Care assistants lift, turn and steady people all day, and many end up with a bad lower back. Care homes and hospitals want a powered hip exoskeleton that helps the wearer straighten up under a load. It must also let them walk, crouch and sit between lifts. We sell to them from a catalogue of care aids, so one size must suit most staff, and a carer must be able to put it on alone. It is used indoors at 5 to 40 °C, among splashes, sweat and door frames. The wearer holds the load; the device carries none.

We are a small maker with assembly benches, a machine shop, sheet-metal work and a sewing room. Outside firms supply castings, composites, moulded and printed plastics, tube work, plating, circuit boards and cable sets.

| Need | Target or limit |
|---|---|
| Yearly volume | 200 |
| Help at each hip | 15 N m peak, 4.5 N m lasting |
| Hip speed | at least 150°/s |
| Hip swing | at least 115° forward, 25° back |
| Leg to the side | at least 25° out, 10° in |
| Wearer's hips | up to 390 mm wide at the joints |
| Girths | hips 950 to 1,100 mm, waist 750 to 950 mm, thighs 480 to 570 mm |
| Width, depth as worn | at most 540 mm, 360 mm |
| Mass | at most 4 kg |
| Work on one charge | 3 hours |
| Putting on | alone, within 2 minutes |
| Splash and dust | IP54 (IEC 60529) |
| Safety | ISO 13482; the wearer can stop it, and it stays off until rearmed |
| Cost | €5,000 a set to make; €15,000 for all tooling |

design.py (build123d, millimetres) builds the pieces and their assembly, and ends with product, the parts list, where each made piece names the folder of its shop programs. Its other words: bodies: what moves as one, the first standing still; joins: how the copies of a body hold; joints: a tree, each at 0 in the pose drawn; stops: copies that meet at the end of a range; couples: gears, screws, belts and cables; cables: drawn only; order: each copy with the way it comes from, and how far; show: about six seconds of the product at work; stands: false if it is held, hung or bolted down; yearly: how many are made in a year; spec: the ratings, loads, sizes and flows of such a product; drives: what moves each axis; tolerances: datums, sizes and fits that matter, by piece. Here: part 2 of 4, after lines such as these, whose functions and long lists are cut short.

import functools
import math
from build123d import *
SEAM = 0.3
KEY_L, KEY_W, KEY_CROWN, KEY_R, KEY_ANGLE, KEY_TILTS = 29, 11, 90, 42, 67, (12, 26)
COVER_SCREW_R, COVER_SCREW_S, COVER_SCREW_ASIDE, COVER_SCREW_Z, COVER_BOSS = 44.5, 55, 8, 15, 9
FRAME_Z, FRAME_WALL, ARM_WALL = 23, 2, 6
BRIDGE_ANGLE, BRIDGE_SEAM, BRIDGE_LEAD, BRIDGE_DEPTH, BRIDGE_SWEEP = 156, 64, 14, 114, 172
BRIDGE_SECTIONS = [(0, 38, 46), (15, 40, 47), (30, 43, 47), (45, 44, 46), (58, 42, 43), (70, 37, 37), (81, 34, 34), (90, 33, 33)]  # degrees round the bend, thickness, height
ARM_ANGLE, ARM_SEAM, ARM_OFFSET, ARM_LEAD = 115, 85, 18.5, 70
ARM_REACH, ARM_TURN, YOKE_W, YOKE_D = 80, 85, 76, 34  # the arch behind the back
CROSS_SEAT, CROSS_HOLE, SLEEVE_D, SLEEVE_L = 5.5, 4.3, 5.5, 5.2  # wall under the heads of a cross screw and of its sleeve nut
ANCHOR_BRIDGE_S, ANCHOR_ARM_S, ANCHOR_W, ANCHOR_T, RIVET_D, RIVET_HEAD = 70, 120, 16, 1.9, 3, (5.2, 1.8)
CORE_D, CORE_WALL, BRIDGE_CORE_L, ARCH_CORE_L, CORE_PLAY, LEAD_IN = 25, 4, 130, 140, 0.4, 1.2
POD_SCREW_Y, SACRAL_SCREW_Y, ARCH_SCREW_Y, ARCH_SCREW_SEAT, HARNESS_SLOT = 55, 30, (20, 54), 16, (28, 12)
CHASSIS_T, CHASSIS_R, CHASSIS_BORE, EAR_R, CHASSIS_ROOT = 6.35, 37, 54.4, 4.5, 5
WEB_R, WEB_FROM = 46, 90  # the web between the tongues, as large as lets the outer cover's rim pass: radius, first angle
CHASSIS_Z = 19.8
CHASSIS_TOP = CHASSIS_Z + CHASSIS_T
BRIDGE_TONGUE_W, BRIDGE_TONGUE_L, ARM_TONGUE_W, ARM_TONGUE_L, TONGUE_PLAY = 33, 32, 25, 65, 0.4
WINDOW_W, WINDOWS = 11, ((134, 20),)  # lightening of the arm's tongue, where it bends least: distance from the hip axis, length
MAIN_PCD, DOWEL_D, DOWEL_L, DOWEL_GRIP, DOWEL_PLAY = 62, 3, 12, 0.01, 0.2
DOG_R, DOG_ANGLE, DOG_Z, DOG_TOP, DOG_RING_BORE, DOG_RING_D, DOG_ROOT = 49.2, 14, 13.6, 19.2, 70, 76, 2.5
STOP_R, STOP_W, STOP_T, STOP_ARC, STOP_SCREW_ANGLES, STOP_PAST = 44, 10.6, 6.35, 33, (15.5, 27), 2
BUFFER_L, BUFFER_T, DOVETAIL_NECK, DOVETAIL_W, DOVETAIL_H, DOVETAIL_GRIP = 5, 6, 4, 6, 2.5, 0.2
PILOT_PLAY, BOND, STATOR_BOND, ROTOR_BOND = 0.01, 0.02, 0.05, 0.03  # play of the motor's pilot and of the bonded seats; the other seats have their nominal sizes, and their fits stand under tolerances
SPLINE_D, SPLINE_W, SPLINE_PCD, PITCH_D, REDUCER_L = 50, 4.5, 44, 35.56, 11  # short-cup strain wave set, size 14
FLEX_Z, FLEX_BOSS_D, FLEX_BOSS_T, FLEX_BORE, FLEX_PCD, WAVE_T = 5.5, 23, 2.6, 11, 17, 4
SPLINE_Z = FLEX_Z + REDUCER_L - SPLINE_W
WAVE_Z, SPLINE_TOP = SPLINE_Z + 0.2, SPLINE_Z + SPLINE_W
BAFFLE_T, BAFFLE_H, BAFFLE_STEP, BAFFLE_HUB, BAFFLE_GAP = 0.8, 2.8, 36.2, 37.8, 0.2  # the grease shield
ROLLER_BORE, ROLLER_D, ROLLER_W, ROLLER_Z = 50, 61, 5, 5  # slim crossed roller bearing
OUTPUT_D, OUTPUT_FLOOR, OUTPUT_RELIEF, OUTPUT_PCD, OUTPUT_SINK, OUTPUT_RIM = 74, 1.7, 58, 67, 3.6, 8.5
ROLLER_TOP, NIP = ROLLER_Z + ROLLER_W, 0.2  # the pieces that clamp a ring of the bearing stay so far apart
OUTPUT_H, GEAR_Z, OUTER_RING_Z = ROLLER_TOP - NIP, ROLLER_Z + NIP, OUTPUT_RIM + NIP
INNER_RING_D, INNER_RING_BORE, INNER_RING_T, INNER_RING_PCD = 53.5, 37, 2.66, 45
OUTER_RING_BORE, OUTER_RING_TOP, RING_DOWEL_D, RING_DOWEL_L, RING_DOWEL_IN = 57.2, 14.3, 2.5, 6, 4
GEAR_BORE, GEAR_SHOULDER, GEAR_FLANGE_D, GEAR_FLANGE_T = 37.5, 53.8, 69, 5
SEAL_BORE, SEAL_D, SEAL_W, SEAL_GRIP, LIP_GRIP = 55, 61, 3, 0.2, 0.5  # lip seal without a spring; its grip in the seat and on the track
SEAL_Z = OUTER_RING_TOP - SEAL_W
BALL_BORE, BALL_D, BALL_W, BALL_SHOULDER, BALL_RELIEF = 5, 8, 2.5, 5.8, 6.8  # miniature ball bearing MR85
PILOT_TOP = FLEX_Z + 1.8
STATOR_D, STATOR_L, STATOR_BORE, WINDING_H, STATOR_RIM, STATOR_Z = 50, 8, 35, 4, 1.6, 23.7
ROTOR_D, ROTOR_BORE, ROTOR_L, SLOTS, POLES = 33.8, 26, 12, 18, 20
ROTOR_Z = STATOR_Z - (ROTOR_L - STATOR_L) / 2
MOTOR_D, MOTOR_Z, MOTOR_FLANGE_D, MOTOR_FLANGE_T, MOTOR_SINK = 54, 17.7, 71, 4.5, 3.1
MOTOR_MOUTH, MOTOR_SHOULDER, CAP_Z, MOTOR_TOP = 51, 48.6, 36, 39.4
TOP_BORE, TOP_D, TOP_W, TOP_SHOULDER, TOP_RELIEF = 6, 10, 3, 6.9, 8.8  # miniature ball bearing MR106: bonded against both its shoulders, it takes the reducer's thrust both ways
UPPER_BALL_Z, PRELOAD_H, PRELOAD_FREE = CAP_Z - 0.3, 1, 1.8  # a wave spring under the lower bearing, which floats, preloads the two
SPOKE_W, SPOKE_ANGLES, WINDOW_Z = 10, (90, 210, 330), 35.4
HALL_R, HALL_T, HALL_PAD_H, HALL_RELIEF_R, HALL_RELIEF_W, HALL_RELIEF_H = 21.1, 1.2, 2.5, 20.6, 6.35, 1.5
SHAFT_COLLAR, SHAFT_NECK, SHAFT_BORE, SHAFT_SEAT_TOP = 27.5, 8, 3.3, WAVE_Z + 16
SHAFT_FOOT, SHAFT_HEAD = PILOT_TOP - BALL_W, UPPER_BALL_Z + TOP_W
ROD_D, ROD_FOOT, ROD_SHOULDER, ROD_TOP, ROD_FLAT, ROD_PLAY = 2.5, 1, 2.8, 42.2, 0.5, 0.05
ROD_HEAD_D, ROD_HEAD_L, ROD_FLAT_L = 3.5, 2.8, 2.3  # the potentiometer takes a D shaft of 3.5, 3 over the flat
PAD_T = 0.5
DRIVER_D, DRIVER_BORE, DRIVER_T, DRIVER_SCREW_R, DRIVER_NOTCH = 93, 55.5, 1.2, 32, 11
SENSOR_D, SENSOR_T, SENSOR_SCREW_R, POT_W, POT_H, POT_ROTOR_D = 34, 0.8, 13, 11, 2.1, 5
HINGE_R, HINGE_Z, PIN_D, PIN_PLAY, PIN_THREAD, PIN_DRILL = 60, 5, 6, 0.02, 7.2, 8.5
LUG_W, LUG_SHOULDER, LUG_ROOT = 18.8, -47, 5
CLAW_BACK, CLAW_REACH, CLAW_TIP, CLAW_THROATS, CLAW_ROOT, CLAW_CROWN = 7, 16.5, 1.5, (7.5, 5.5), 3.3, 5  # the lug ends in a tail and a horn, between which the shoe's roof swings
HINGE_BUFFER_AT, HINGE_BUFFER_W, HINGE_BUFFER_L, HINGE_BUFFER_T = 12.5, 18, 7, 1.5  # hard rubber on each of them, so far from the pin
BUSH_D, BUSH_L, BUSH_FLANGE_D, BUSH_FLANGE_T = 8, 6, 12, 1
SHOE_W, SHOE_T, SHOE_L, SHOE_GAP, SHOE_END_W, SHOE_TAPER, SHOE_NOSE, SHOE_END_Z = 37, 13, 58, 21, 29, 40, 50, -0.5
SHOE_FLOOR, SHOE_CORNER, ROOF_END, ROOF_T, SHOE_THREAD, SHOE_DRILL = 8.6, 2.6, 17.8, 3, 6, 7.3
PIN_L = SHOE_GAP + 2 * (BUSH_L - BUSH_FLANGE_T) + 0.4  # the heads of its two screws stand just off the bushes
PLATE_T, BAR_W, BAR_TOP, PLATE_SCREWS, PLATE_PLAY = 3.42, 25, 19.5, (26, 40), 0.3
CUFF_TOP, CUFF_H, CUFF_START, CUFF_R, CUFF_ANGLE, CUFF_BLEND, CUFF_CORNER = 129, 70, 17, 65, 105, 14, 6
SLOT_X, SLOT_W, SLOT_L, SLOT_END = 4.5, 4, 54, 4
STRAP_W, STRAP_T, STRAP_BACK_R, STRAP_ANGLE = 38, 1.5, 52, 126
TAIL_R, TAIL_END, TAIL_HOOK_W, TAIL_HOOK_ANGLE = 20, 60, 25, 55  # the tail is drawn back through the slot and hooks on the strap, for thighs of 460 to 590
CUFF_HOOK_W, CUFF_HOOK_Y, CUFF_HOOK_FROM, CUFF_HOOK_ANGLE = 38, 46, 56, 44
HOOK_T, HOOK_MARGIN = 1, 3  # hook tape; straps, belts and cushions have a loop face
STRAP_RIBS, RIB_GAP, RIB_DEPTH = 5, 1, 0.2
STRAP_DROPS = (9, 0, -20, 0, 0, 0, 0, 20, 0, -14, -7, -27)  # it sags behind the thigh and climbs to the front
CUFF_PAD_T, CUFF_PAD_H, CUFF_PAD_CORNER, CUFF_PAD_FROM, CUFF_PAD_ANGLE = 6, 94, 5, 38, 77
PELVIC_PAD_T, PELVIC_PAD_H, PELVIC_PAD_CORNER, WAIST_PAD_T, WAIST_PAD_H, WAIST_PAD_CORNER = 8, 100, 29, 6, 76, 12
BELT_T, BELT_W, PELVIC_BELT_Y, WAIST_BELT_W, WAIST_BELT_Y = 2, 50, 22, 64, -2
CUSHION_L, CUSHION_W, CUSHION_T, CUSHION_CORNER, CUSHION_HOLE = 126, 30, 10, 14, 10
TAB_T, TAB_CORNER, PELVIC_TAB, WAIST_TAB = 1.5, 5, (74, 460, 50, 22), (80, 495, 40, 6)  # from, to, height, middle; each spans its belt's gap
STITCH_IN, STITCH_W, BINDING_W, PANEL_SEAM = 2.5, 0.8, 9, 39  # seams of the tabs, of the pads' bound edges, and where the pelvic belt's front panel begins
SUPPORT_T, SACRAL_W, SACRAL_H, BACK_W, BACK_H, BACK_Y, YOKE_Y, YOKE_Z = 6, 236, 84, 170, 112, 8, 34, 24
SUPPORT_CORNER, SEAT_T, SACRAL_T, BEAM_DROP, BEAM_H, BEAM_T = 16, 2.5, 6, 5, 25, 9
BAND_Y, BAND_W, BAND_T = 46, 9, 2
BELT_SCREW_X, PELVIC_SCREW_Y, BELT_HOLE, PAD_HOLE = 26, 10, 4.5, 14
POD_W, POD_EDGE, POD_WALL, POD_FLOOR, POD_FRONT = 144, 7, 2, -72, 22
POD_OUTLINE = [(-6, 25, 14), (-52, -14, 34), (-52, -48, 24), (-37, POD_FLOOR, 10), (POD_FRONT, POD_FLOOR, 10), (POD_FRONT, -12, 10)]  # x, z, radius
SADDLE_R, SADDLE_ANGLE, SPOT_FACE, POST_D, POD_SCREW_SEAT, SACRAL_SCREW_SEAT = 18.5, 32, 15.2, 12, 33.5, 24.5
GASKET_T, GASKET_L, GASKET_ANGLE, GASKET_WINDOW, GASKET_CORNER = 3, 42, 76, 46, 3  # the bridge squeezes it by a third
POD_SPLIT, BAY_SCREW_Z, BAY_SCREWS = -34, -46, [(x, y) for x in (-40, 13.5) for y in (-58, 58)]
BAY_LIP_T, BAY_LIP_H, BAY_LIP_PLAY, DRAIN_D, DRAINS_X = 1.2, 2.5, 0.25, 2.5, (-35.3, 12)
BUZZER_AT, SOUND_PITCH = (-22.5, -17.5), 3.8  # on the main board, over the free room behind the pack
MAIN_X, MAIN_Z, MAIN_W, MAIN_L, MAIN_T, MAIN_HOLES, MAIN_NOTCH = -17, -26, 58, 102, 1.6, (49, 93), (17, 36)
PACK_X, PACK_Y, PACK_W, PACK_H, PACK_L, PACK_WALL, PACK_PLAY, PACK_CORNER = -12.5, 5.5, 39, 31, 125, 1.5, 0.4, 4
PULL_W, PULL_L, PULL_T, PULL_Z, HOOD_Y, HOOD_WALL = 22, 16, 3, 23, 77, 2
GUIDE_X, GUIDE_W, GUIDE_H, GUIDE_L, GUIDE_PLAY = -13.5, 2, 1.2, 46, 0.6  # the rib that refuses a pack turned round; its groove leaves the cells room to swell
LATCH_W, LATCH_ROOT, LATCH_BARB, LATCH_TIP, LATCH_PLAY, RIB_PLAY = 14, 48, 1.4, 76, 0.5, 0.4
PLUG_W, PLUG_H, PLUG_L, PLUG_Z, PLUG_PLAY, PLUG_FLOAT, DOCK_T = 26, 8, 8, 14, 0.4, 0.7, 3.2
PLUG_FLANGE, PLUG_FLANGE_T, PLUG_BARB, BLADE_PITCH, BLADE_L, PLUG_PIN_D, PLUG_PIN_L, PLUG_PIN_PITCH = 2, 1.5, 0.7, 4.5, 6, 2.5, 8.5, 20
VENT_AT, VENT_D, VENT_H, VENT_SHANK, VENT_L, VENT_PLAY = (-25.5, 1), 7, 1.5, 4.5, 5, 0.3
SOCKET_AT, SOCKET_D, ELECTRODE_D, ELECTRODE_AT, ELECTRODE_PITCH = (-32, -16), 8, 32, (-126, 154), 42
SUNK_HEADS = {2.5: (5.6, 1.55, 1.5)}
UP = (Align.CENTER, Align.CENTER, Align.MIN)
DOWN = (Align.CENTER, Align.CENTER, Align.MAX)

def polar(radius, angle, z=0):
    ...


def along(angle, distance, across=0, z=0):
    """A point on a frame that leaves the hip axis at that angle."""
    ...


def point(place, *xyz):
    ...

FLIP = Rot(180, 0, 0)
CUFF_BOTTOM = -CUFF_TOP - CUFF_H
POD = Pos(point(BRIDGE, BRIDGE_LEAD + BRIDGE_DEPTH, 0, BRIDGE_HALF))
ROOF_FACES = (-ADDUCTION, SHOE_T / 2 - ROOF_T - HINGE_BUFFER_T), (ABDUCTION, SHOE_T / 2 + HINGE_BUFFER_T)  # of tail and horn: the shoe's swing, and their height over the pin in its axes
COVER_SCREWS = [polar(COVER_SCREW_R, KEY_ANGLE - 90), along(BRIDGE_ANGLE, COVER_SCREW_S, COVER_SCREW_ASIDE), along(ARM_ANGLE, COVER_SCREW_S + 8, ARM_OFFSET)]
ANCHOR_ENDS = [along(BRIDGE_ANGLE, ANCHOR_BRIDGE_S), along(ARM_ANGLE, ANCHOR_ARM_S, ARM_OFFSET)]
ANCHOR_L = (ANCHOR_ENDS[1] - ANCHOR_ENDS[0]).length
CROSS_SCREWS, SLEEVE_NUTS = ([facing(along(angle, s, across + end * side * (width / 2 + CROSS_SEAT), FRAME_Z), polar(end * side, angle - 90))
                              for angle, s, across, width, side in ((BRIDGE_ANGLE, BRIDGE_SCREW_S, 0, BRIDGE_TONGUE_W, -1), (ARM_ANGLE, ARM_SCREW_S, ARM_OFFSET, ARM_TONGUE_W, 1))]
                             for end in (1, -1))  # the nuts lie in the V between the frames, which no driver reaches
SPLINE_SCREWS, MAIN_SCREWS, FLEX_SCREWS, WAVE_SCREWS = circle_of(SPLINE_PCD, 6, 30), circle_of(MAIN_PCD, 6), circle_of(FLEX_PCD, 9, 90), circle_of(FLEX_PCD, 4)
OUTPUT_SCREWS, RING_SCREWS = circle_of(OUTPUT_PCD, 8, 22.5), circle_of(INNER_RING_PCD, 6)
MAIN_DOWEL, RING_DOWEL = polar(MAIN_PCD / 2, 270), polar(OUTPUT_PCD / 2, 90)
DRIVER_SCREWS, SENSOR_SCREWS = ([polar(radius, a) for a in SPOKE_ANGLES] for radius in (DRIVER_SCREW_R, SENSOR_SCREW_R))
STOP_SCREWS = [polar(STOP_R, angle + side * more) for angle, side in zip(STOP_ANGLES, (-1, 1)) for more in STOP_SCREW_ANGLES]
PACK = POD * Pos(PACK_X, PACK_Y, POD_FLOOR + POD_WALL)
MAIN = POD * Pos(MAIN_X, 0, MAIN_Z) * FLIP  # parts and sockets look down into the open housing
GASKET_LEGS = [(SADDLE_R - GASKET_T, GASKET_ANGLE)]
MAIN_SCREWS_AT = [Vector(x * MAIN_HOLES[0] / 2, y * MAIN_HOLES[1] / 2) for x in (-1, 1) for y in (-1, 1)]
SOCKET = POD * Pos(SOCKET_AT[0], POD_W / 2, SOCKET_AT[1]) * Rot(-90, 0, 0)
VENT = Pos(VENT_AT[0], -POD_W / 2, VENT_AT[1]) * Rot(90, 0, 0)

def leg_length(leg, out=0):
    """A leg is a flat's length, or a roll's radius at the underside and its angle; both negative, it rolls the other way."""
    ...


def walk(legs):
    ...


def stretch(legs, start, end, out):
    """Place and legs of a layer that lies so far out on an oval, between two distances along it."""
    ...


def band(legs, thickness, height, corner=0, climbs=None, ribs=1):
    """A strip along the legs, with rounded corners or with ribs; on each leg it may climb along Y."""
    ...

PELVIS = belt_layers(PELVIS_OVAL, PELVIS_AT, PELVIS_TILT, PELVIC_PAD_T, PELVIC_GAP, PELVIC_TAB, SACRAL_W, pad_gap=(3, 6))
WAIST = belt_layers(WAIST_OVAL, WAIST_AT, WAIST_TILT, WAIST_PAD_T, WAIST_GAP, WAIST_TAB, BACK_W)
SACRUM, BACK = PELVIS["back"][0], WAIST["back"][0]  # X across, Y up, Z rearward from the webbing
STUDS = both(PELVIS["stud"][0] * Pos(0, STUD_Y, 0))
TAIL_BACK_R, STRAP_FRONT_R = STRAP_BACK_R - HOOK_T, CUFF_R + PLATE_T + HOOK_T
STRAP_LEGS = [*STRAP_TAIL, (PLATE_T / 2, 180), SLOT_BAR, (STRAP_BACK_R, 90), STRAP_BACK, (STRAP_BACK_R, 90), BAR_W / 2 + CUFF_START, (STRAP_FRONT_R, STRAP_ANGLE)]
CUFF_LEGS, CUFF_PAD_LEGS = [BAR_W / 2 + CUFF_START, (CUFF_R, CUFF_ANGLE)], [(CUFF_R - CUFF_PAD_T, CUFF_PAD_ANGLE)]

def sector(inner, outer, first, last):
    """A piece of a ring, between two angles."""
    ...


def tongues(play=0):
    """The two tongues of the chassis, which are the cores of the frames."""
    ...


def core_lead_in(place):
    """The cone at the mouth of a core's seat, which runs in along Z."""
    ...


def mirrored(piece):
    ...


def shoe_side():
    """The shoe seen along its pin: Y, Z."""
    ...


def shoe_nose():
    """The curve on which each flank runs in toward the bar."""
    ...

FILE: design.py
def shoe_fork(floor):
    """The gap for the lug, down to that floor."""
    with BuildSketch() as fork:
        with Locations((0, -floor)):
            RectangleRounded(SHOE_GAP, floor + SHOE_T, SHOE_CORNER, align=(Align.CENTER, Align.MIN))
    return fork.sketch


def shoe_seat():
    """The recess that takes the thigh plate."""
    with BuildSketch() as seat:
        with Locations((0, -BAR_TOP + PLATE_PLAY)):
            RectangleRounded(BAR_W + PLATE_PLAY, SHOE_L, 3.5, align=(Align.CENTER, Align.MAX))
    return seat.sketch


def make_hinge_shoe():
    with BuildPart() as shoe:
        extrude(Plane.YZ * shoe_side(), SHOE_W / 2, both=True)
        with BuildSketch():
            with BuildLine():
                add(shoe_nose())
                Polyline((SHOE_END_W / 2, -SHOE_L), (SHOE_W / 2, -SHOE_L), (SHOE_W / 2, -SHOE_NOSE))
            make_face()
            mirror(about=Plane.YZ)
            add(shoe_fork(SHOE_FLOOR))
        extrude(amount=SHOE_T, both=True, mode=Mode.SUBTRACT)
        extrude(Plane.XY.offset(-SHOE_T / 2) * shoe_fork(ROOF_END), SHOE_T - ROOF_T, mode=Mode.SUBTRACT)  # room for the lug's tail under the roof
        with Locations(Plane.YZ):
            Hole(BUSH_D / 2)
        extrude(Plane.XY.offset(-SHOE_T / 2) * shoe_seat(), PLATE_T, mode=Mode.SUBTRACT)
        with Locations([(0, -y, PLATE_T - SHOE_T / 2) for y in PLATE_SCREWS]):
            Cylinder(2, SHOE_THREAD, align=UP, mode=Mode.SUBTRACT)
            Cylinder(1.65, SHOE_DRILL, align=UP, mode=Mode.SUBTRACT)
    return shoe.part


def make_hinge_buffer():
    with BuildPart() as buffer:
        with BuildSketch():
            RectangleRounded(HINGE_BUFFER_W, HINGE_BUFFER_L, 1)
        extrude(amount=HINGE_BUFFER_T)
    return buffer.part


PIN_SECTION = [(0, -PIN_L / 2), (PIN_D - PIN_PLAY, -PIN_L / 2, 0.4), (PIN_D - PIN_PLAY, PIN_L / 2, 0.4), (0, PIN_L / 2)]


def make_hinge_pin():
    """It slides through bushes and lug by hand; a screw at each end keeps it."""
    with BuildPart() as pin:
        add(turned(*PIN_SECTION))
        with Locations(Pos(0, 0, PIN_L / 2), FLIP * Pos(0, 0, PIN_L / 2)):
            Cylinder(2, PIN_THREAD, align=DOWN, mode=Mode.SUBTRACT)
            Cylinder(1.65, PIN_DRILL, align=DOWN, mode=Mode.SUBTRACT)
    return pin.part


def thigh_outline(reach):
    """The L of the thigh plate, with the cuff running out to reach."""
    with BuildSketch() as outline:
        Polygon((-BAR_W / 2, -BAR_TOP), (-BAR_W / 2, CUFF_BOTTOM), (reach, CUFF_BOTTOM), (reach, -CUFF_TOP), (BAR_W / 2, -CUFF_TOP), (BAR_W / 2, -BAR_TOP), align=None)
        fillet(outline.vertices().sort_by_distance((BAR_W / 2, -CUFF_TOP))[0], CUFF_BLEND)
        fillet(outline.vertices().group_by(Axis.Y)[-1], 4)
        fillet(outline.vertices().sort_by_distance((-BAR_W / 2, CUFF_BOTTOM))[0], CUFF_CORNER)
        with Locations((SLOT_X, CUFF_BOTTOM + SLOT_END + SLOT_L / 2)):
            SlotOverall(SLOT_L, SLOT_W, rotation=90, mode=Mode.SUBTRACT)
        with Locations([(0, -y) for y in PLATE_SCREWS]):
            Circle(2.25, mode=Mode.SUBTRACT)
    return outline.sketch


@functools.cache
def make_thigh_plate():
    with BuildPart() as plate:
        add(Pos(-BAR_W / 2, CUFF_BOTTOM / 2, 0) * band(CUFF_LEGS, PLATE_T, -CUFF_BOTTOM))
        extrude(thigh_outline(2 * CUFF_R), 2 * CUFF_R, both=True, mode=Mode.INTERSECT)
        tip = Pos(-BAR_W / 2, 0, 0) * walk(CUFF_LEGS)
        fillet([plate.edges().sort_by_distance(point(tip, 0, y, PLATE_T / 2))[0] for y in (-CUFF_TOP, CUFF_BOTTOM)], CUFF_CORNER)
    return plate.part


def make_left_thigh_plate():
    return mirrored(make_thigh_plate())


def make_cuff_pad():
    return band(CUFF_PAD_LEGS, CUFF_PAD_T, CUFF_PAD_H, CUFF_PAD_CORNER)


@functools.cache
def make_thigh_strap():
    """Loop-faced: its tail goes through the slot and is set to the thigh's girth; its end closes on the cuff's hook tape."""
    return band(STRAP_LEGS, STRAP_T, STRAP_W, climbs=STRAP_DROPS, ribs=STRAP_RIBS)


def make_left_thigh_strap():
    return mirrored(make_thigh_strap())


def hook_patch(radius, angle, width):
    """Hook tape on a curve, about its middle."""
    with BuildPart() as patch:
        add(walk([(radius, -angle / 2)]) * band([(radius, angle)], HOOK_T, width))
    return patch.part


def make_strap_hook_tape():
    return hook_patch(TAIL_BACK_R, TAIL_HOOK_ANGLE, TAIL_HOOK_W)


def make_cuff_hook_tape():
    return hook_patch(CUFF_R + PLATE_T, CUFF_HOOK_ANGLE, CUFF_HOOK_W)


# ================================================================ Belts and supports

def belt_holes(layer, back, y, diameter):
    """Two holes for the screws that hold a belt on its support."""
    with BuildPart() as holes:
        with Locations([layer[0].inverse() * back * Pos(x, y, 0) for x in (-BELT_SCREW_X, BELT_SCREW_X)]):
            Cylinder(diameter / 2, 30)
    return holes.part


def stitched(legs, thickness, height, corner, seam):
    """A band with a seam all round, so far inside its edge."""
    def inset(by, depth):
        place, inside = stretch(legs, by, sum(map(leg_length, legs)) - by, thickness - depth)
        return place * band(inside, 2 * depth, height - 2 * by, corner - by)

    with BuildPart() as strip:
        add(band(legs, thickness, height, corner))
        add(inset(seam, RIB_DEPTH) - inset(seam + STITCH_W, 2 * RIB_DEPTH), mode=Mode.SUBTRACT)
    return strip.part


def make_pelvic_pad():
    with BuildPart() as pad:
        add(stitched(PELVIS["pad"][1], PELVIC_PAD_T, PELVIC_PAD_H, PELVIC_PAD_CORNER, BINDING_W))
        add(belt_holes(PELVIS["pad"], SACRUM, PELVIC_BELT_Y + PELVIC_SCREW_Y, PAD_HOLE), mode=Mode.SUBTRACT)
    return pad.part


def make_pelvic_belt():
    with BuildPart() as belt:
        add(band(PELVIS["belt"][1], BELT_T, BELT_W))
        add(belt_holes(PELVIS["belt"], SACRUM, PELVIC_SCREW_Y, BELT_HOLE), mode=Mode.SUBTRACT)
        add(PELVIS["belt"][0].inverse() * PELVIS["seam"][0] * band(PELVIS["seam"][1], 2 * RIB_DEPTH, BELT_W + 2), mode=Mode.SUBTRACT)
    return belt.part


def make_pelvic_tab():
    return stitched(PELVIS["tab"][1], TAB_T, PELVIC_TAB[2], TAB_CORNER, STITCH_IN)


def make_pelvic_hook_tape():
    return band(PELVIS["hook"][1], HOOK_T, PELVIC_TAB[2] - 2)


def make_abdominal_pad():
    with BuildPart() as pad:
        add(band(WAIST["pad"][1], WAIST_PAD_T, WAIST_PAD_H, WAIST_PAD_CORNER))
        add(belt_holes(WAIST["pad"], BACK, WAIST_BELT_Y, PAD_HOLE), mode=Mode.SUBTRACT)
    return pad.part


def make_abdominal_belt():
    with BuildPart() as belt:
        add(band(WAIST["belt"][1], BELT_T, WAIST_BELT_W))
        add(belt_holes(WAIST["belt"], BACK, 0, BELT_HOLE), mode=Mode.SUBTRACT)
    return belt.part


def make_abdominal_tab():
    return stitched(WAIST["tab"][1], TAB_T, WAIST_TAB[2], TAB_CORNER, STITCH_IN)


def make_abdominal_hook_tape():
    return band(WAIST["hook"][1], HOOK_T, WAIST_TAB[2] - 2)


def make_belt_anchor():
    with BuildPart() as anchor:
        with BuildSketch():
            SlotCenterToCenter(ANCHOR_L, ANCHOR_W)
            Circle(RIVET_D / 2 + 0.1, mode=Mode.SUBTRACT)
            with GridLocations(ANCHOR_L, 0, 2, 1):
                Circle(2.25, mode=Mode.SUBTRACT)
        extrude(amount=ANCHOR_T)
    return anchor.part


def make_anchor_hook_tape():
    with BuildPart() as tape:
        Box(ANCHOR_L - CUSHION_HOLE, ANCHOR_W, HOOK_T, align=UP)
        Hole(RIVET_D / 2)
    return tape.part


def make_hip_cushion():
    """Its loop face hooks on the belt anchor."""
    with BuildPart() as cushion:
        with BuildSketch():
            RectangleRounded(CUSHION_L, CUSHION_W, CUSHION_CORNER)
            with GridLocations(ANCHOR_L / 2, 0, 3, 1):
                Circle(CUSHION_HOLE / 2, mode=Mode.SUBTRACT)
        extrude(amount=CUSHION_T)
    return cushion.part


def make_sacral_plate():
    with BuildPart() as plate:
        add(band(PELVIS["support"][1], SACRAL_T, SACRAL_H, SUPPORT_CORNER))
        add(belt_holes(PELVIS["support"], SACRUM, PELVIC_BELT_Y + PELVIC_SCREW_Y, BELT_HOLE), mode=Mode.SUBTRACT)
        with Locations([PELVIS["support"][0].inverse() * stud for stud in STUDS]):
            Cylinder(BELT_HOLE / 2, 3 * SACRAL_T, mode=Mode.SUBTRACT)
    return plate.part


def make_back_support():
    with BuildPart() as support:
        add(band(WAIST["support"][1], SUPPORT_T, BACK_H, SUPPORT_CORNER))
        add(belt_holes(WAIST["support"], BACK, WAIST_BELT_Y - BACK_Y, BELT_HOLE), mode=Mode.SUBTRACT)
    return support.part


def support_seat(width, low, high, screw_y, thickness):
    """The flat on which a support of that thickness lies, with two bosses for heat-set inserts."""
    with BuildPart() as seat:
        with BuildSketch(Plane.XY.offset(thickness)):
            with Locations((0, low)):
                RectangleRounded(width, high - low, 6, align=(Align.CENTER, Align.MIN))
        extrude(amount=SEAT_T)
        with Locations([(side * BELT_SCREW_X, screw_y, thickness) for side in (1, -1)]):
            Cylinder(5.5, 9.5, align=UP)
            Cylinder(2.5, 7.5, align=UP, mode=Mode.SUBTRACT)
    return seat.part


def make_sacral_bracket():
    middle, tube_r, screw_y = SACRUM.inverse() * POD, BRIDGE_SECTIONS[-1][1] / 2 + 0.4, PELVIC_BELT_Y + PELVIC_SCREW_Y
    posts = [middle * Pos(0, y, 0) * Rot(0, 90, 0) for y in (SACRAL_SCREW_Y, -SACRAL_SCREW_Y)]
    width = 2 * BAND_Y + BAND_W + 4
    with BuildPart() as bracket:
        for y in (BAND_Y, -BAND_Y):  # the black bands that hook over the bridge
            with BuildSketch(Plane(middle * Pos(0, y, 0) * Rot(90, 0, 0))):
                Circle(tube_r + BAND_T)
                with Locations((0, 4)):
                    Rectangle(40, 16, align=(Align.MIN, Align.CENTER))
                Circle(tube_r, mode=Mode.SUBTRACT)
                Polygon((0, 0), (0, 30), (40, 30), (40, -4), (0, -4), align=None, mode=Mode.INTERSECT)
            extrude(amount=BAND_W / 2, both=True)
        with Locations(posts):  # posts on the bridge
            with Locations((0, 0, SPOT_FACE)):
                Cylinder(POST_D / 2, 20, align=UP)
            with Locations((0, 0, SACRAL_SCREW_SEAT - 3)):
                Cylinder(POST_D / 2 + 0.5, 20, align=UP)
        split(bisect_by=Plane.XY.offset(SACRAL_T))
        add(support_seat(width, middle.position.Y - BEAM_DROP, screw_y + 8, screw_y, SACRAL_T))
        with BuildSketch(Plane.XY.offset(SACRAL_T)):  # the beam that leads the pelvis's push to the posts
            with Locations((0, middle.position.Y - BEAM_DROP)):
                RectangleRounded(width, BEAM_H, 6, align=(Align.CENTER, Align.MIN))
        extrude(amount=BEAM_T)
        with Locations(posts):
            with Locations((0, 0, SACRAL_SCREW_SEAT)):
                Cylinder(4.2, 10, align=UP, mode=Mode.SUBTRACT)
            Cylinder(2.25, SACRAL_SCREW_SEAT, align=UP, mode=Mode.SUBTRACT)
    return bracket.part


def make_yoke():
    """The middle of the arch, which carries the back support."""
    foot, width = WAIST_BELT_Y - 10, YOKE_W - SEAM
    with BuildPart() as yoke:
        add(support_seat(width, foot, YOKE_Y + YOKE_D / 2 + 6, WAIST_BELT_Y, SUPPORT_T))
        with BuildSketch(Plane.YZ):
            with Locations((YOKE_Y, YOKE_Z)):
                Circle(YOKE_D / 2)
            with Locations((YOKE_Y, SUPPORT_T)):
                Rectangle(YOKE_D, YOKE_Z - SUPPORT_T, align=(Align.CENTER, Align.MIN))
        extrude(amount=width / 2, both=True)
        for x in (side * BELT_SCREW_X + aside for side in (1, -1) for aside in (8, -8)):  # a rib on each side of each boss
            with BuildSketch(Plane.YZ.offset(x)):
                Polygon((foot + 3, SUPPORT_T), (YOKE_Y, SUPPORT_T), (YOKE_Y, YOKE_Z - 1), (YOKE_Y - YOKE_D / 2, YOKE_Z - 1), (foot + 3, SUPPORT_T + SEAT_T + 2), align=None)
            extrude(amount=1, both=True)
        with Locations(Pos(0, YOKE_Y, YOKE_Z) * Rot(0, 90, 0)):
            Hole((CORE_D + CORE_PLAY) / 2)
        add(core_lead_in(Pos(-width / 2, YOKE_Y, YOKE_Z) * Rot(0, 90, 0)), mode=Mode.SUBTRACT)
        add(core_lead_in(Pos(width / 2, YOKE_Y, YOKE_Z) * Rot(0, -90, 0)), mode=Mode.SUBTRACT)
        with Locations([(side * ARCH_SCREW_Y[0], YOKE_Y, YOKE_Z + ARCH_SCREW_SEAT) for side in (1, -1)]):
            Cylinder(4.8, 5, align=UP, mode=Mode.SUBTRACT)
            Cylinder(2.25, 6, align=DOWN, mode=Mode.SUBTRACT)
    return yoke.part


def core_tube(length, holes):
    """A length of tube along X with tapped holes: (x, degrees round from +Z)."""
    with BuildPart() as core:
        with BuildSketch(Plane.YZ):
            Circle(CORE_D / 2)
            Circle(CORE_D / 2 - CORE_WALL, mode=Mode.SUBTRACT)
        extrude(amount=length / 2, both=True)
        with Locations([Pos(x, 0, 0) * Rot(turn, 0, 0) for x, turn in holes]):
            Cylinder(2, CORE_D, align=UP, mode=Mode.SUBTRACT)
    return core.part


BRIDGE_CORE_HOLES = [(side * y, turn) for y, turn in ((POD_SCREW_Y, -90), (SACRAL_SCREW_Y, 90)) for side in (1, -1)]
ARCH_CORE_HOLES = [(side * y, 0) for y in ARCH_SCREW_Y for side in (1, -1)]


def make_bridge_core():
    with BuildPart() as core:
        add(core_tube(BRIDGE_CORE_L, BRIDGE_CORE_HOLES))
        with BuildSketch():
            SlotOverall(*HARNESS_SLOT)
        extrude(amount=-CORE_D, mode=Mode.SUBTRACT)
    return core.part


def make_arch_core():
    return core_tube(ARCH_CORE_L, ARCH_CORE_HOLES)


# ================================================================ Rear housing and battery

@functools.cache
def pod_body(wall=0):
    """The dark housing behind the bridge, with its saddle; with a wall, the room in it."""
    with BuildPart() as body:
        with BuildSketch(Plane.XZ) as outline:
            Polygon([corner[:2] for corner in POD_OUTLINE], align=None)
            for x, z, radius in POD_OUTLINE:
                fillet(outline.vertices().sort_by_distance((x, z))[0], radius)
            if wall:
                offset(amount=-wall)
        extrude(amount=POD_W / 2 - wall, both=True)
        fillet(body.faces().filter_by(Plane.XZ).edges(), POD_EDGE - wall)
        with BuildSketch(Plane.XZ):
            with Locations(polar(30, SADDLE_ANGLE)):
                SlotCenterToCenter(60, 2 * (SADDLE_R + wall), rotation=SADDLE_ANGLE)
        extrude(amount=POD_W, both=True, mode=Mode.SUBTRACT)
    return body.part


def make_rear_housing():
    insert_seats = [(x, y, POD_SPLIT) for x, y in BAY_SCREWS] + [(MAIN_X + p.X, p.Y, MAIN_Z) for p in MAIN_SCREWS_AT]
    with BuildPart() as bosses:
        with Locations(insert_seats):
            Cylinder(3.75, 35, align=UP)
        with Locations([Pos(0, y, 0) * Rot(0, -90, 0) for y in (POD_SCREW_Y, -POD_SCREW_Y)]):
            Cylinder(POST_D / 2 + 0.5, 45, align=UP)
        add(pod_body(POD_WALL / 2), mode=Mode.INTERSECT)
    with BuildPart() as housing:
        add(pod_body())
        add(pod_body(POD_WALL), mode=Mode.SUBTRACT)
        add(bosses.part)
        split(bisect_by=Plane.XY.offset(POD_SPLIT))
        with Locations(insert_seats):
            Cylinder(2, 6, align=UP, mode=Mode.SUBTRACT)
        with Locations([Pos(0, y, 0) * Rot(0, -90, 0) for y in (POD_SCREW_Y, -POD_SCREW_Y)]):
            with Locations((0, 0, SPOT_FACE)):
                Cylinder(POST_D / 2, 4, align=UP)
            with Locations((0, 0, POD_SCREW_SEAT)):
                Cylinder(5.5, 8, align=DOWN)
                Cylinder(4.2, 10, align=UP, mode=Mode.SUBTRACT)
            Cylinder(2.25, POD_SCREW_SEAT, align=UP, mode=Mode.SUBTRACT)
        with BuildSketch():  # way of the harness
            SlotOverall(*HARNESS_SLOT, rotation=90)
        extrude(amount=-SADDLE_R - 2 * POD_WALL, mode=Mode.SUBTRACT)
        with Locations(VENT):
            Cylinder(VENT_D / 2 + 0.5, VENT_L, align=DOWN)
            Cylinder((VENT_SHANK + VENT_PLAY) / 2, VENT_L + POD_WALL, align=DOWN, mode=Mode.SUBTRACT)
        with Locations(POD.inverse() * SOCKET):
            Cylinder(SOCKET_D / 2 + 0.2, 3 * POD_WALL, mode=Mode.SUBTRACT)
    return housing.part


def make_saddle_gasket():
    """Closed-cell foam round the way of the harness, between bridge and saddle."""
    radius = SADDLE_R - GASKET_T
    with BuildPart() as gasket:
        add(band(GASKET_LEGS, GASKET_T, GASKET_L, GASKET_CORNER))
        window = band([(radius - 0.1, GASKET_WINDOW)], GASKET_T + 0.2, HARNESS_SLOT[0], GASKET_CORNER)
        add(walk([(radius, (GASKET_ANGLE - GASKET_WINDOW) / 2)]) * Pos(0, 0, -0.1) * window, mode=Mode.SUBTRACT)
    return gasket.part


def pack_section(grow=0):
    """The pack seen from its end: across, up from its underside."""
    with BuildSketch() as outline:
        with Locations((0, PACK_H / 2)):
            RectangleRounded(PACK_W + 2 * grow, PACK_H + 2 * grow, PACK_CORNER + grow)
    return outline.sketch


def pod_rim(inside):
    """The outline of the housing at its split, so far inside its skin."""
    rear = POD_OUTLINE[1][0]
    with BuildSketch() as rim:
        with Locations(((POD_FRONT + rear) / 2, 0)):
            RectangleRounded(POD_FRONT - rear - 2 * inside, POD_W - 2 * inside, POD_EDGE - inside)
    return rim.sketch

def make_battery_bay():
    pack, floor, pack_end = POD.inverse() * PACK, POD_FLOOR + POD_WALL, PACK_Y + PACK_L / 2
    dock = Plane(pack * Pos(0, -PACK_L / 2 - 0.2, PACK_PLAY) * Rot(90, 0, 0))
    mouth, split_plane, lip = dock.offset(dock.origin.Y - HOOD_Y), Plane.XY.offset(POD_SPLIT), POD_WALL + BAY_LIP_PLAY
    with BuildPart() as inside:
        extrude(dock.offset(DOCK_T) * pack_section(PACK_PLAY + PACK_WALL), -PACK_L - 20)
        with Locations([(x, y, POD_SPLIT) for x, y in BAY_SCREWS]):
            Cylinder(5, 40, align=DOWN)
        add(pod_body(POD_WALL / 2), mode=Mode.INTERSECT)
    with BuildPart() as bay:
        add(pod_body())
        add(pod_body(POD_WALL), mode=Mode.SUBTRACT)
        add(inside.part)
        split(bisect_by=split_plane, keep=Keep.BOTTOM)
        extrude(split_plane * (pod_rim(POD_WALL / 2) - pod_rim(lip + BAY_LIP_T)), -BAY_LIP_H)  # a lip goes up inside the housing
        extrude(split_plane * (pod_rim(lip) - pod_rim(lip + BAY_LIP_T)), BAY_LIP_H)
        extrude(mouth * pack_section(PACK_PLAY + HOOD_WALL), 2 * POD_EDGE)  # the hood guards the latch and leads the pack in
        extrude(dock * pack_section(PACK_PLAY), -PACK_L - 20, mode=Mode.SUBTRACT)
        loft([mouth * pack_section(PACK_PLAY + LEAD_IN), mouth.offset(LEAD_IN) * pack_section(PACK_PLAY)], mode=Mode.SUBTRACT)
        with BuildSketch(Plane.YZ.offset(PACK_X)):  # a rib in the roof keeps the pack down on the latch
            with Locations((PACK_Y, floor + PACK_H + 2 * PACK_PLAY)):
                Polygon((0, 0), (10, RIB_PLAY - 2 * PACK_PLAY), (PACK_L / 2 - 6, RIB_PLAY - 2 * PACK_PLAY), (PACK_L / 2, 0), align=None)
        extrude(amount=LATCH_W / 2, both=True)
        with BuildSketch(Plane.XY.offset(floor + PACK_H - GUIDE_H)):
            with Locations((PACK_X + GUIDE_X, pack_end - PACK_WALL - GUIDE_PLAY - GUIDE_L / 2)):
                SlotOverall(GUIDE_L, GUIDE_W, rotation=90)
        extrude(amount=GUIDE_H + 2 * PACK_PLAY)
        with Locations(pack * Pos(0, -PACK_L / 2, PLUG_Z)):  # the plug floats, and its flange bears on the floor of a recess
            Box(PLUG_W + 2 * PLUG_FLOAT, 2 * PLUG_L, PLUG_H + 2 * PLUG_FLOAT, mode=Mode.SUBTRACT)
            Box(PLUG_W + 2 * (PLUG_FLANGE + PLUG_FLOAT), 2 * PLUG_FLANGE_T, PLUG_H + 2 * (PLUG_FLANGE + PLUG_FLOAT), mode=Mode.SUBTRACT)
        with Locations([(x, y, BAY_SCREW_Z) for x, y in BAY_SCREWS]):
            Cylinder(3.1, 40, align=DOWN, mode=Mode.SUBTRACT)
            Hole(1.7)
        with Locations([(x, 0, POD_FLOOR) for x in DRAINS_X]):  # they drain the housing
            Cylinder(DRAIN_D / 2, 3 * POD_WALL, align=UP, mode=Mode.SUBTRACT)
        with Locations(POD.inverse() * MAIN * Pos(*BUZZER_AT)), GridLocations(SOUND_PITCH, SOUND_PITCH, 2, 5):  # the buzzer sounds downward
            Cylinder(DRAIN_D / 2, MAIN_Z - POD_FLOOR, align=UP, mode=Mode.SUBTRACT)
        with Locations((PACK_X, LATCH_ROOT, floor)):
            Box(LATCH_W + 2, POD_W / 2, 2 * POD_WALL + 2, align=(Align.CENTER, Align.MIN, Align.CENTER), mode=Mode.SUBTRACT)
        with BuildSketch(Plane.YZ.offset(PACK_X)):  # the latch: press its tip down with 5 N and draw the pack out
            Polygon((LATCH_ROOT, POD_FLOOR), (LATCH_TIP, POD_FLOOR), (LATCH_TIP, POD_FLOOR + POD_WALL / 2), (pack_end + 1.6, floor + LATCH_BARB),
                    (pack_end + LATCH_PLAY, floor + LATCH_BARB), (pack_end + LATCH_PLAY, floor), (LATCH_ROOT, floor), align=None)
        extrude(amount=LATCH_W / 2, both=True)
    return bay.part


def pack_shell():
    with BuildPart() as shell:
        extrude(Plane.XZ * pack_section(), PACK_L / 2, both=True)
        chamfer(shell.faces().sort_by(Axis.Y)[0].edges(), LEAD_IN)
        extrude(Plane.XZ * pack_section(-PACK_WALL), PACK_L / 2 - PACK_WALL, both=True, mode=Mode.SUBTRACT)
    return shell.part


def make_battery_case():
    nose, side, cradle = PACK_WALL - PACK_L / 2, PACK_WALL - PACK_W / 2, 1.2
    corner, groove_w, groove_h = (Align.MIN, Align.MIN, Align.CENTER), GUIDE_W + 2 * GUIDE_PLAY, GUIDE_H + GUIDE_PLAY
    with BuildPart() as case:
        add(pack_shell())
        split(bisect_by=Plane.YZ.offset(PACK_W / 2 - PACK_CORNER), keep=Keep.BOTTOM)
        with Locations((side, nose, PLUG_Z)):  # the socket slides into a cradle behind the end wall, and a lip of the lid shuts it in
            Box(PLUG_W / 2 - PLUG_PLAY - side, PLUG_L + PLUG_PLAY / 2 + PACK_WALL, PLUG_H + PLUG_PLAY + 2 * cradle, align=corner)
        with Locations((-(PLUG_W + PLUG_PLAY) / 2, nose, PLUG_Z)):
            Box(PLUG_W + PLUG_PLAY, PLUG_L + PLUG_PLAY / 2, PLUG_H + PLUG_PLAY, align=corner, mode=Mode.SUBTRACT)
            with Locations((0, PLUG_L / 3, PLUG_H / 2)):  # way of its wires
                Box(PLUG_W + PLUG_PLAY, 2 * PLUG_L / 3 + PLUG_PLAY / 2, PLUG_H / 2, align=corner, mode=Mode.SUBTRACT)
        with Locations((0, nose, PLUG_Z)):
            Box(PLUG_W - 2, 2 * PACK_WALL, PLUG_H - 2, mode=Mode.SUBTRACT)
        with Locations((GUIDE_X, 0, PACK_H - PACK_WALL)):  # the groove for the bay's rib is shut at the tab's end
            Box(groove_w + 2 * cradle, PACK_L - 2 * PACK_WALL, groove_h + cradle - PACK_WALL, align=DOWN)
        with Locations((GUIDE_X, -PACK_WALL, PACK_H)):
            Box(groove_w, PACK_L, groove_h, align=DOWN, mode=Mode.SUBTRACT)
        with BuildSketch(Plane.XY.offset(PULL_Z)):  # pull tab
            with Locations((0, (PACK_L + PULL_L) / 2 - 1)):
                RectangleRounded(PULL_W, PULL_L, 0.8)
                SlotOverall(PULL_W - 2 * PULL_T, PULL_L - 2 * PULL_T, mode=Mode.SUBTRACT)
        extrude(amount=PULL_T / 2, both=True)
    return case.part


def make_battery_lid():
    with BuildPart() as lid:
        add(pack_shell())
        split(bisect_by=Plane.YZ.offset(PACK_W / 2 - PACK_CORNER))
        with Locations((PACK_W / 2 - 1, PACK_WALL + 0.9 - PACK_L / 2, PACK_H / 2)):  # two lips locate it; this one shuts the socket in
            Box((PACK_W - PLUG_W - PLUG_PLAY) / 2 - 1, 1.2, PACK_H - 2 * PACK_CORNER, align=(Align.MAX, Align.CENTER, Align.CENTER))
        with Locations((PACK_W / 2 - PACK_WALL, 0, PACK_H - PACK_WALL - 0.9)):
            Box(PACK_CORNER, PACK_L - 2 * PACK_WALL - 0.6, 1.2, align=(Align.MAX, Align.CENTER, Align.CENTER))
    return lid.part


def make_main_board():
    with BuildPart() as board:
        with BuildSketch():
            RectangleRounded(MAIN_W, MAIN_L, 3)
            with Locations((MAIN_W / 2, 0)):  # way of the harnesses
                RectangleRounded(2 * MAIN_NOTCH[0], MAIN_NOTCH[1], 2, mode=Mode.SUBTRACT)
            with Locations(MAIN_SCREWS_AT):
                Circle(1.6, mode=Mode.SUBTRACT)
        extrude(amount=MAIN_T)
    return board.part


# ================================================================ Inside of a drive

def turned(*steps):
    """A round piece about Z from its half section: (diameter, z), or (diameter, z, chamfer)."""
    with BuildPart() as piece:
        with BuildSketch(Plane.XZ) as half:
            Polygon([(step[0] / 2, step[1]) for step in steps], align=None)
            for d, z, size in (step for step in steps if len(step) == 3):
                chamfer(half.vertices().sort_by_distance((d / 2, z))[0], size)
        revolve(axis=Axis.Z)
    return piece.part


def chassis_outline():
    with BuildSketch() as outline:
        Circle(CHASSIS_R)
        add(tongues())
        add(sector(CHASSIS_BORE / 2, WEB_R, WEB_FROM, BRIDGE_ANGLE))  # the web takes the frames' load from tongue to tongue
        with Locations(COVER_SCREWS[0] / 2):
            SlotCenterToCenter(COVER_SCREW_R, 2 * EAR_R, rotation=KEY_ANGLE - 90)
        for first, second in (STOP_SCREWS[:2], STOP_SCREWS[2:]):  # the ears of the stops
            middle = (first + second) / 2
            with Locations(middle / 2):
                RectangleRounded(middle.length + 2 * EAR_R, (first - second).length + 2 * EAR_R, EAR_R - 0.5, rotation=math.degrees(math.atan2(middle.Y, middle.X)))
        fillet([corner for corner in outline.vertices() if round(Vector(corner).length, 2) in (CHASSIS_R, WEB_R) and abs(corner.Y) > 0.01], CHASSIS_ROOT)
        Circle(CHASSIS_BORE / 2, mode=Mode.SUBTRACT)
        for s, length in WINDOWS:
            with Locations(along(ARM_ANGLE, s, ARM_OFFSET)):
                SlotOverall(length, WINDOW_W, rotation=ARM_ANGLE, mode=Mode.SUBTRACT)
    return outline.sketch


CHASSIS_HOLES = [(p.rotate(Axis.Z, KEY_ANGLE), 3.4) for p in MAIN_SCREWS] + [(p, 3.4) for p in COVER_SCREWS] + [(p, 4.3) for p in STOP_SCREWS]
CHASSIS_THREADS, CHASSIS_DOWEL = [(p, 4) for p in ANCHOR_ENDS], MAIN_DOWEL.rotate(Axis.Z, KEY_ANGLE)


@functools.cache
def make_drive_chassis():
    """One flat piece for both sides: the left one is turned over."""
    with BuildPart() as chassis:
        extrude(chassis_outline(), CHASSIS_T / 2, both=True)
        for spot, d in [*CHASSIS_HOLES, *CHASSIS_THREADS, (CHASSIS_DOWEL, DOWEL_D - DOWEL_GRIP)]:
            with Locations(spot):
                Hole(d / 2)
        for screw, width in zip(CROSS_SCREWS, (BRIDGE_TONGUE_W, ARM_TONGUE_W)):
            with Locations(Pos(0, 0, -FRAME_Z) * screw):
                Cylinder(CROSS_HOLE / 2, width + 2 * CROSS_SEAT, align=DOWN, mode=Mode.SUBTRACT)
    return chassis.part


GEAR_SECTION = [(GEAR_BORE, GEAR_Z, 0.3), (ROLLER_BORE, GEAR_Z, 0.4), (ROLLER_BORE, ROLLER_TOP), (GEAR_SHOULDER, ROLLER_TOP), (SEAL_BORE, SEAL_Z - 0.3),
                (SEAL_BORE, CHASSIS_Z - GEAR_FLANGE_T), (GEAR_FLANGE_D, CHASSIS_Z - GEAR_FLANGE_T, 0.3), (GEAR_FLANGE_D, CHASSIS_Z, 0.3), (MOTOR_D, CHASSIS_Z, 0.4), (MOTOR_D, MOTOR_Z - 0.4),
                (SPLINE_D, MOTOR_Z - 0.4, 0.4), (SPLINE_D, SPLINE_Z), (GEAR_BORE, SPLINE_Z)]


def make_gear_housing():
    with BuildPart() as housing:
        add(turned(*GEAR_SECTION))
        with Locations(SPLINE_SCREWS + MAIN_SCREWS):
            Hole(1.5, 40)
        with Locations(RING_SCREWS):
            Hole(1.25, 40)
        with Locations(MAIN_DOWEL):
            Hole((DOWEL_D + DOWEL_PLAY) / 2, 40)
    return housing.part


BAFFLE_BORE = SHAFT_COLLAR + 2 * BAFFLE_GAP
BAFFLE_SECTION = [(BAFFLE_STEP, 0), (SPLINE_D - 0.05, 0), (SPLINE_D - 0.05, BAFFLE_T), (BAFFLE_HUB, BAFFLE_T), (BAFFLE_HUB, BAFFLE_H), (BAFFLE_BORE, BAFFLE_H), (BAFFLE_BORE, BAFFLE_T), (BAFFLE_STEP, BAFFLE_T)]


def make_grease_shield():
    """It shuts the reducer off from the motor: clamped on the circular spline, with a gap seal on the rotor's collar."""
    with BuildPart() as shield:
        add(turned(*BAFFLE_SECTION))
        with Locations(SPLINE_SCREWS):
            Hole(1.6, 10)
    return shield.part


def make_inner_clamp_ring():
    with BuildPart() as ring:
        with BuildSketch():
            Circle(INNER_RING_D / 2)
            Circle(INNER_RING_BORE / 2, mode=Mode.SUBTRACT)
        extrude(amount=INNER_RING_T)
        with Locations([Pos(spot) * FLIP for spot in RING_SCREWS]):
            CounterSinkHole(1.35, SUNK_HEADS[2.5][0] / 2, counter_sink_angle=90)
    return ring.part


OUTER_RING_SECTION = [(OUTER_RING_BORE, ROLLER_TOP), (ROLLER_D, ROLLER_TOP), (ROLLER_D, OUTER_RING_Z, 0.3), (OUTPUT_D, OUTER_RING_Z, 0.5), (OUTPUT_D, DOG_Z), (DOG_RING_BORE, DOG_Z),
                      (DOG_RING_BORE, OUTER_RING_TOP), (SEAL_D, OUTER_RING_TOP, 0.3), (SEAL_D, SEAL_Z), (OUTER_RING_BORE, SEAL_Z)]


def dog_outline():
    with BuildSketch() as outline:
        Circle(DOG_RING_D / 2)
        add(sector(DOG_RING_BORE / 2, DOG_R, 90 - DOG_ANGLE / 2, 90 + DOG_ANGLE / 2))
        fillet([outline.vertices().sort_by_distance(polar(DOG_RING_D / 2, 90 + side * DOG_ANGLE / 2))[0] for side in (1, -1)], DOG_ROOT)
    return outline.sketch


def make_outer_clamp_ring():
    """It is piloted on the bearing that it clamps, holds the seal, and carries the dog of the stops."""
    with BuildPart() as ring:
        extrude(Plane.XY.offset(DOG_Z) * dog_outline(), DOG_TOP - DOG_Z, dir=(0, 0, 1))
        Hole(DOG_RING_BORE / 2)
        add(turned(*OUTER_RING_SECTION))
        with Locations(OUTPUT_SCREWS):
            Hole(1.25)
        with Locations(RING_DOWEL + Vector(0, 0, OUTER_RING_Z)):
            Cylinder((RING_DOWEL_D + DOWEL_PLAY) / 2, RING_DOWEL_L - RING_DOWEL_IN + 1, align=UP, mode=Mode.SUBTRACT)
    return ring.part


def dovetail(grow=0):
    """What holds a pad in its block."""
    with BuildSketch() as tail:
        with Locations((STOP_R - 0.3, BUFFER_L)):
            Polygon(*((side * (width + grow) / 2, y) for side, width, y in ((1, DOVETAIL_NECK, 0), (1, DOVETAIL_W, DOVETAIL_H), (-1, DOVETAIL_W, DOVETAIL_H), (-1, DOVETAIL_NECK, 0))), align=None)
        fillet(tail.vertices().group_by(Axis.Y)[-1], 0.6)
    return tail.sketch


def stop_outline(keep):
    """Block (top) or pad (bottom), without the dovetail."""
    with BuildSketch() as outline:
        add(sector(STOP_R - STOP_W / 2, STOP_R + STOP_W / 2, 0, STOP_ARC))
        split(bisect_by=Plane((0, BUFFER_L, 0), z_dir=(0, 1, 0)), keep=keep)
    return outline.sketch


def stop_block_outline():
    with BuildSketch() as outline:
        add(stop_outline(Keep.TOP))
        add(dovetail(), mode=Mode.SUBTRACT)
    return outline.sketch


def make_stop_block():
    with BuildPart() as block:
        extrude(stop_block_outline(), STOP_T / 2, both=True)
        with Locations([polar(STOP_R, angle) for angle in STOP_SCREW_ANGLES]):
            Hole(2)
    return block.part


def make_stop_pad():
    with BuildPart() as pad:
        with BuildSketch():
            add(stop_outline(Keep.BOTTOM))
            add(dovetail(DOVETAIL_GRIP))
        extrude(amount=BUFFER_T / 2, both=True)
    return pad.part


def swung(face, distance, behind=0):
    """A point on the face of tail or horn, so far from the pin: Y, Z about the pin."""
    swing, height = face
    return Vector(-distance, height + behind).rotate(Axis.Z, -swing)


TAIL_TIP, HORN_TIP = swung(ROOF_FACES[0], CLAW_REACH), swung(ROOF_FACES[1], CLAW_REACH, CLAW_TIP)
LUG_TIP, HORN_TOP = -TAIL_TIP.X, HINGE_Z + HORN_TIP.Y


def claw_side():
    """The end of the lug seen along the pin: Y, Z about it."""
    throats, crown = [swung(face, distance) for face, distance in zip(ROOF_FACES, CLAW_THROATS)], Vector(CLAW_BACK, HORN_TIP.Y)
    with BuildSketch() as side:
        Polygon((CLAW_BACK, -HINGE_Z), crown, HORN_TIP, swung(ROOF_FACES[1], CLAW_REACH), *throats[::-1], TAIL_TIP, (TAIL_TIP.X, -HINGE_Z), align=None)
        fillet([side.vertices().sort_by_distance(throat)[0] for throat in throats], CLAW_ROOT)
        fillet(side.vertices().sort_by_distance(crown)[0], CLAW_CROWN)
    return side.sketch


def output_outline():
    with BuildSketch() as outline:
        Circle(OUTPUT_D / 2)
        Rectangle(SHOE_W, -LUG_SHOULDER, align=(Align.CENTER, Align.MAX))
        Rectangle(LUG_W, HINGE_R + LUG_TIP, align=(Align.CENTER, Align.MAX))
        roots = [(side * x, y) for side in (1, -1) for x, y in ((SHOE_W / 2, -OUTPUT_D / 2), (LUG_W / 2, LUG_SHOULDER))]
        fillet([outline.vertices().sort_by_distance(root)[0] for root in roots], LUG_ROOT)
    return outline.sketch


def rod_slot():
    """It takes the foot of the sensor rod one way only."""
    with BuildSketch() as slot:
        with Locations((0, -ROD_FLAT / 2)):
            SlotCenterToCenter(ROD_D, ROD_D - ROD_FLAT + ROD_PLAY)
    return slot.sketch


@functools.cache
def make_output_housing():
    floor, pin = SHAFT_FOOT - PRELOAD_H, Pos(0, -HINGE_R, HINGE_Z)
    with BuildPart() as housing:
        extrude(output_outline(), OUTPUT_H)
        with Locations(pin * Pos(0, CLAW_BACK, 0)):
            Box(SHOE_W, CLAW_BACK + LUG_TIP + 1, 2 * HORN_TOP, align=(Align.CENTER, Align.MAX, Align.CENTER), mode=Mode.SUBTRACT)
        extrude(pin * (Plane.YZ * claw_side()), LUG_W / 2, both=True)
        add(turned((0, ROD_SHOULDER), (ROD_D + ROD_PLAY, ROD_SHOULDER), (ROD_D + ROD_PLAY, floor), (BALL_D, floor), (BALL_D, PILOT_TOP, 0.3), (FLEX_BORE, PILOT_TOP, 0.3),
                   (FLEX_BORE, FLEX_Z), (FLEX_BOSS_D + 1, FLEX_Z), (FLEX_BOSS_D + 1, OUTPUT_FLOOR), (OUTPUT_RELIEF, OUTPUT_FLOOR), (OUTPUT_RELIEF, ROLLER_Z), (ROLLER_D, ROLLER_Z),
                   (ROLLER_D, OUTPUT_RIM, 0.3), (OUTPUT_D + 1, OUTPUT_RIM), (OUTPUT_D + 1, OUTPUT_H), (0, OUTPUT_H)), mode=Mode.SUBTRACT)
        extrude(Plane.XY.offset(floor) * rod_slot(), floor - ROD_FOOT + 0.2, dir=(0, 0, -1), mode=Mode.SUBTRACT)
        with Locations(FLEX_SCREWS):
            Hole(1.5)
        with Locations(OUTPUT_SCREWS):
            Hole(1.35)
            Cylinder(2.5, OUTPUT_SINK, align=UP, mode=Mode.SUBTRACT)
        with Locations(RING_DOWEL):
            Hole((RING_DOWEL_D - DOWEL_GRIP) / 2)
        with Locations(pin * Rot(0, 90, 0)):
            Hole(PIN_D / 2)
    return housing.part


MOTOR_SECTION = [(MOTOR_MOUTH, MOTOR_Z), (MOTOR_D - PILOT_PLAY, MOTOR_Z, 0.4), (MOTOR_D - PILOT_PLAY, CHASSIS_TOP), (MOTOR_FLANGE_D, CHASSIS_TOP, 0.3), (MOTOR_FLANGE_D, CHASSIS_TOP + MOTOR_FLANGE_T, 0.3),
                 (MOTOR_D, CHASSIS_TOP + MOTOR_FLANGE_T), (MOTOR_D, MOTOR_TOP, 0.5), (TOP_RELIEF, MOTOR_TOP), (TOP_RELIEF, SHAFT_HEAD), (TOP_D + BOND, SHAFT_HEAD), (TOP_D + BOND, CAP_Z, 0.3),
                 (MOTOR_SHOULDER, CAP_Z), (MOTOR_SHOULDER, STATOR_Z + STATOR_L), (STATOR_D + STATOR_BOND, STATOR_Z + STATOR_L), (STATOR_D + STATOR_BOND, STATOR_Z - 1), (MOTOR_MOUTH, STATOR_Z - 2)]


def motor_windows():
    """What is cut away between the three spokes of the motor's cap."""
    with BuildSketch() as windows:
        Circle(MOTOR_D / 2 + 8)
        for angle in SPOKE_ANGLES:
            Rectangle(MOTOR_D, SPOKE_W, rotation=angle, align=(Align.MIN, Align.CENTER), mode=Mode.SUBTRACT)
        fillet(windows.vertices().sort_by_distance((0, 0))[:3], 2 * SPOKE_W)
    return windows.sketch


@functools.cache
def make_motor_housing():
    with BuildPart() as housing:
        add(turned(*MOTOR_SECTION))
        with BuildSketch(Plane.XY.offset(CAP_Z)):  # room for the motor's Hall board
            Circle(HALL_RELIEF_R + HALL_RELIEF_W / 2)
            Circle(HALL_RELIEF_R - HALL_RELIEF_W / 2, mode=Mode.SUBTRACT)
        extrude(amount=HALL_RELIEF_H, mode=Mode.SUBTRACT)
        extrude(Plane.XY.offset(WINDOW_Z) * motor_windows(), 10, mode=Mode.SUBTRACT)
        with Locations([p + Vector(0, 0, CHASSIS_TOP + MOTOR_FLANGE_T) for p in MAIN_SCREWS]):
            CounterBoreHole(1.7, 3, MOTOR_SINK)
        with Locations(DRIVER_SCREWS + SENSOR_SCREWS):
            Hole(1.25, 50)
        with Locations(MAIN_DOWEL):
            Hole((DOWEL_D + DOWEL_PLAY) / 2, 50)
    return housing.part


SHAFT_SECTION = [(SHAFT_BORE, SHAFT_FOOT), (BALL_BORE, SHAFT_FOOT, 0.3), (BALL_BORE, PILOT_TOP), (BALL_SHOULDER, PILOT_TOP), (BALL_SHOULDER, PILOT_TOP + 0.7), (SHAFT_NECK, PILOT_TOP + 0.7), (SHAFT_NECK, WAVE_Z),
                 (FLEX_BORE, WAVE_Z, 0.4), (FLEX_BORE, WAVE_Z + WAVE_T), (SHAFT_COLLAR, WAVE_Z + WAVE_T, 0.3), (SHAFT_COLLAR, ROTOR_Z), (ROTOR_BORE - ROTOR_BOND, ROTOR_Z), (ROTOR_BORE - ROTOR_BOND, SHAFT_SEAT_TOP, 0.5),
                 (SHAFT_NECK, SHAFT_SEAT_TOP), (SHAFT_NECK, UPPER_BALL_Z - 0.7), (TOP_SHOULDER, UPPER_BALL_Z - 0.7), (TOP_SHOULDER, UPPER_BALL_Z), (TOP_BORE - BOND, UPPER_BALL_Z), (TOP_BORE - BOND, SHAFT_HEAD, 0.3), (SHAFT_BORE, SHAFT_HEAD)]


def make_rotor_shaft():
    with BuildPart() as shaft:
        add(turned(*SHAFT_SECTION))
        with Locations(WAVE_SCREWS):
            Hole(1.7, 50)
    return shaft.part


def make_sensor_rod():
    """It runs from the output through the hollow rotor shaft and turns the potentiometer by its flat.
    Its foot sits on a shoulder in elastic adhesive, so that the potentiometer alone centres its head."""
    with BuildPart() as rod:
        add(turned((0, ROD_FOOT), (ROD_D, ROD_FOOT), (ROD_D, ROD_TOP - ROD_HEAD_L), (ROD_HEAD_D, ROD_TOP - ROD_HEAD_L), (ROD_HEAD_D, ROD_TOP), (0, ROD_TOP)))
        for d, low, high in ((ROD_D, ROD_FOOT, ROD_SHOULDER), (ROD_HEAD_D, ROD_TOP - ROD_FLAT_L, ROD_TOP)):
            with Locations((0, d / 2 - ROD_FLAT, low)):
                Box(d, d, high - low, align=(Align.CENTER, Align.MIN, Align.MIN), mode=Mode.SUBTRACT)
    return rod.part


def make_thermal_pad():
    with BuildPart() as pad:
        with BuildSketch():
            Circle(MOTOR_FLANGE_D / 2)
            Circle(DRIVER_BORE / 2, mode=Mode.SUBTRACT)
            with Locations(DRIVER_SCREWS):
                Circle(1.5, mode=Mode.SUBTRACT)
        extrude(amount=PAD_T)
    return pad.part


def driver_outline():
    with BuildSketch() as outline:
        Circle(DRIVER_D / 2)
        with Locations((0, -COVER_SCREW_R - 5)):  # room for a boss of the cover
            SlotCenterToCenter(10, DRIVER_NOTCH, rotation=90, mode=Mode.SUBTRACT)
        Circle(DRIVER_BORE / 2, mode=Mode.SUBTRACT)
    return outline.sketch


def make_driver_board():
    with BuildPart() as board:
        extrude(driver_outline(), DRIVER_T)
        with Locations(DRIVER_SCREWS):
            Hole(1.35)
    return board.part


def make_sensor_board():
    with BuildPart() as board:
        Cylinder(SENSOR_D / 2, SENSOR_T, align=UP)
        Hole(2)
        with Locations(SENSOR_SCREWS):
            Hole(1.35)
    return board.part


# ================================================================ Bought parts

def make_circular_spline():
    with BuildPart() as ring:  # the fine teeth are drawn as smooth faces
        add(turned((PITCH_D + 0.1, 0), (SPLINE_D, 0, 0.5), (SPLINE_D, SPLINE_W, 0.3), (PITCH_D + 0.1, SPLINE_W)))
        with Locations(SPLINE_SCREWS):
            Hole(1.7, 10)
    return ring.part
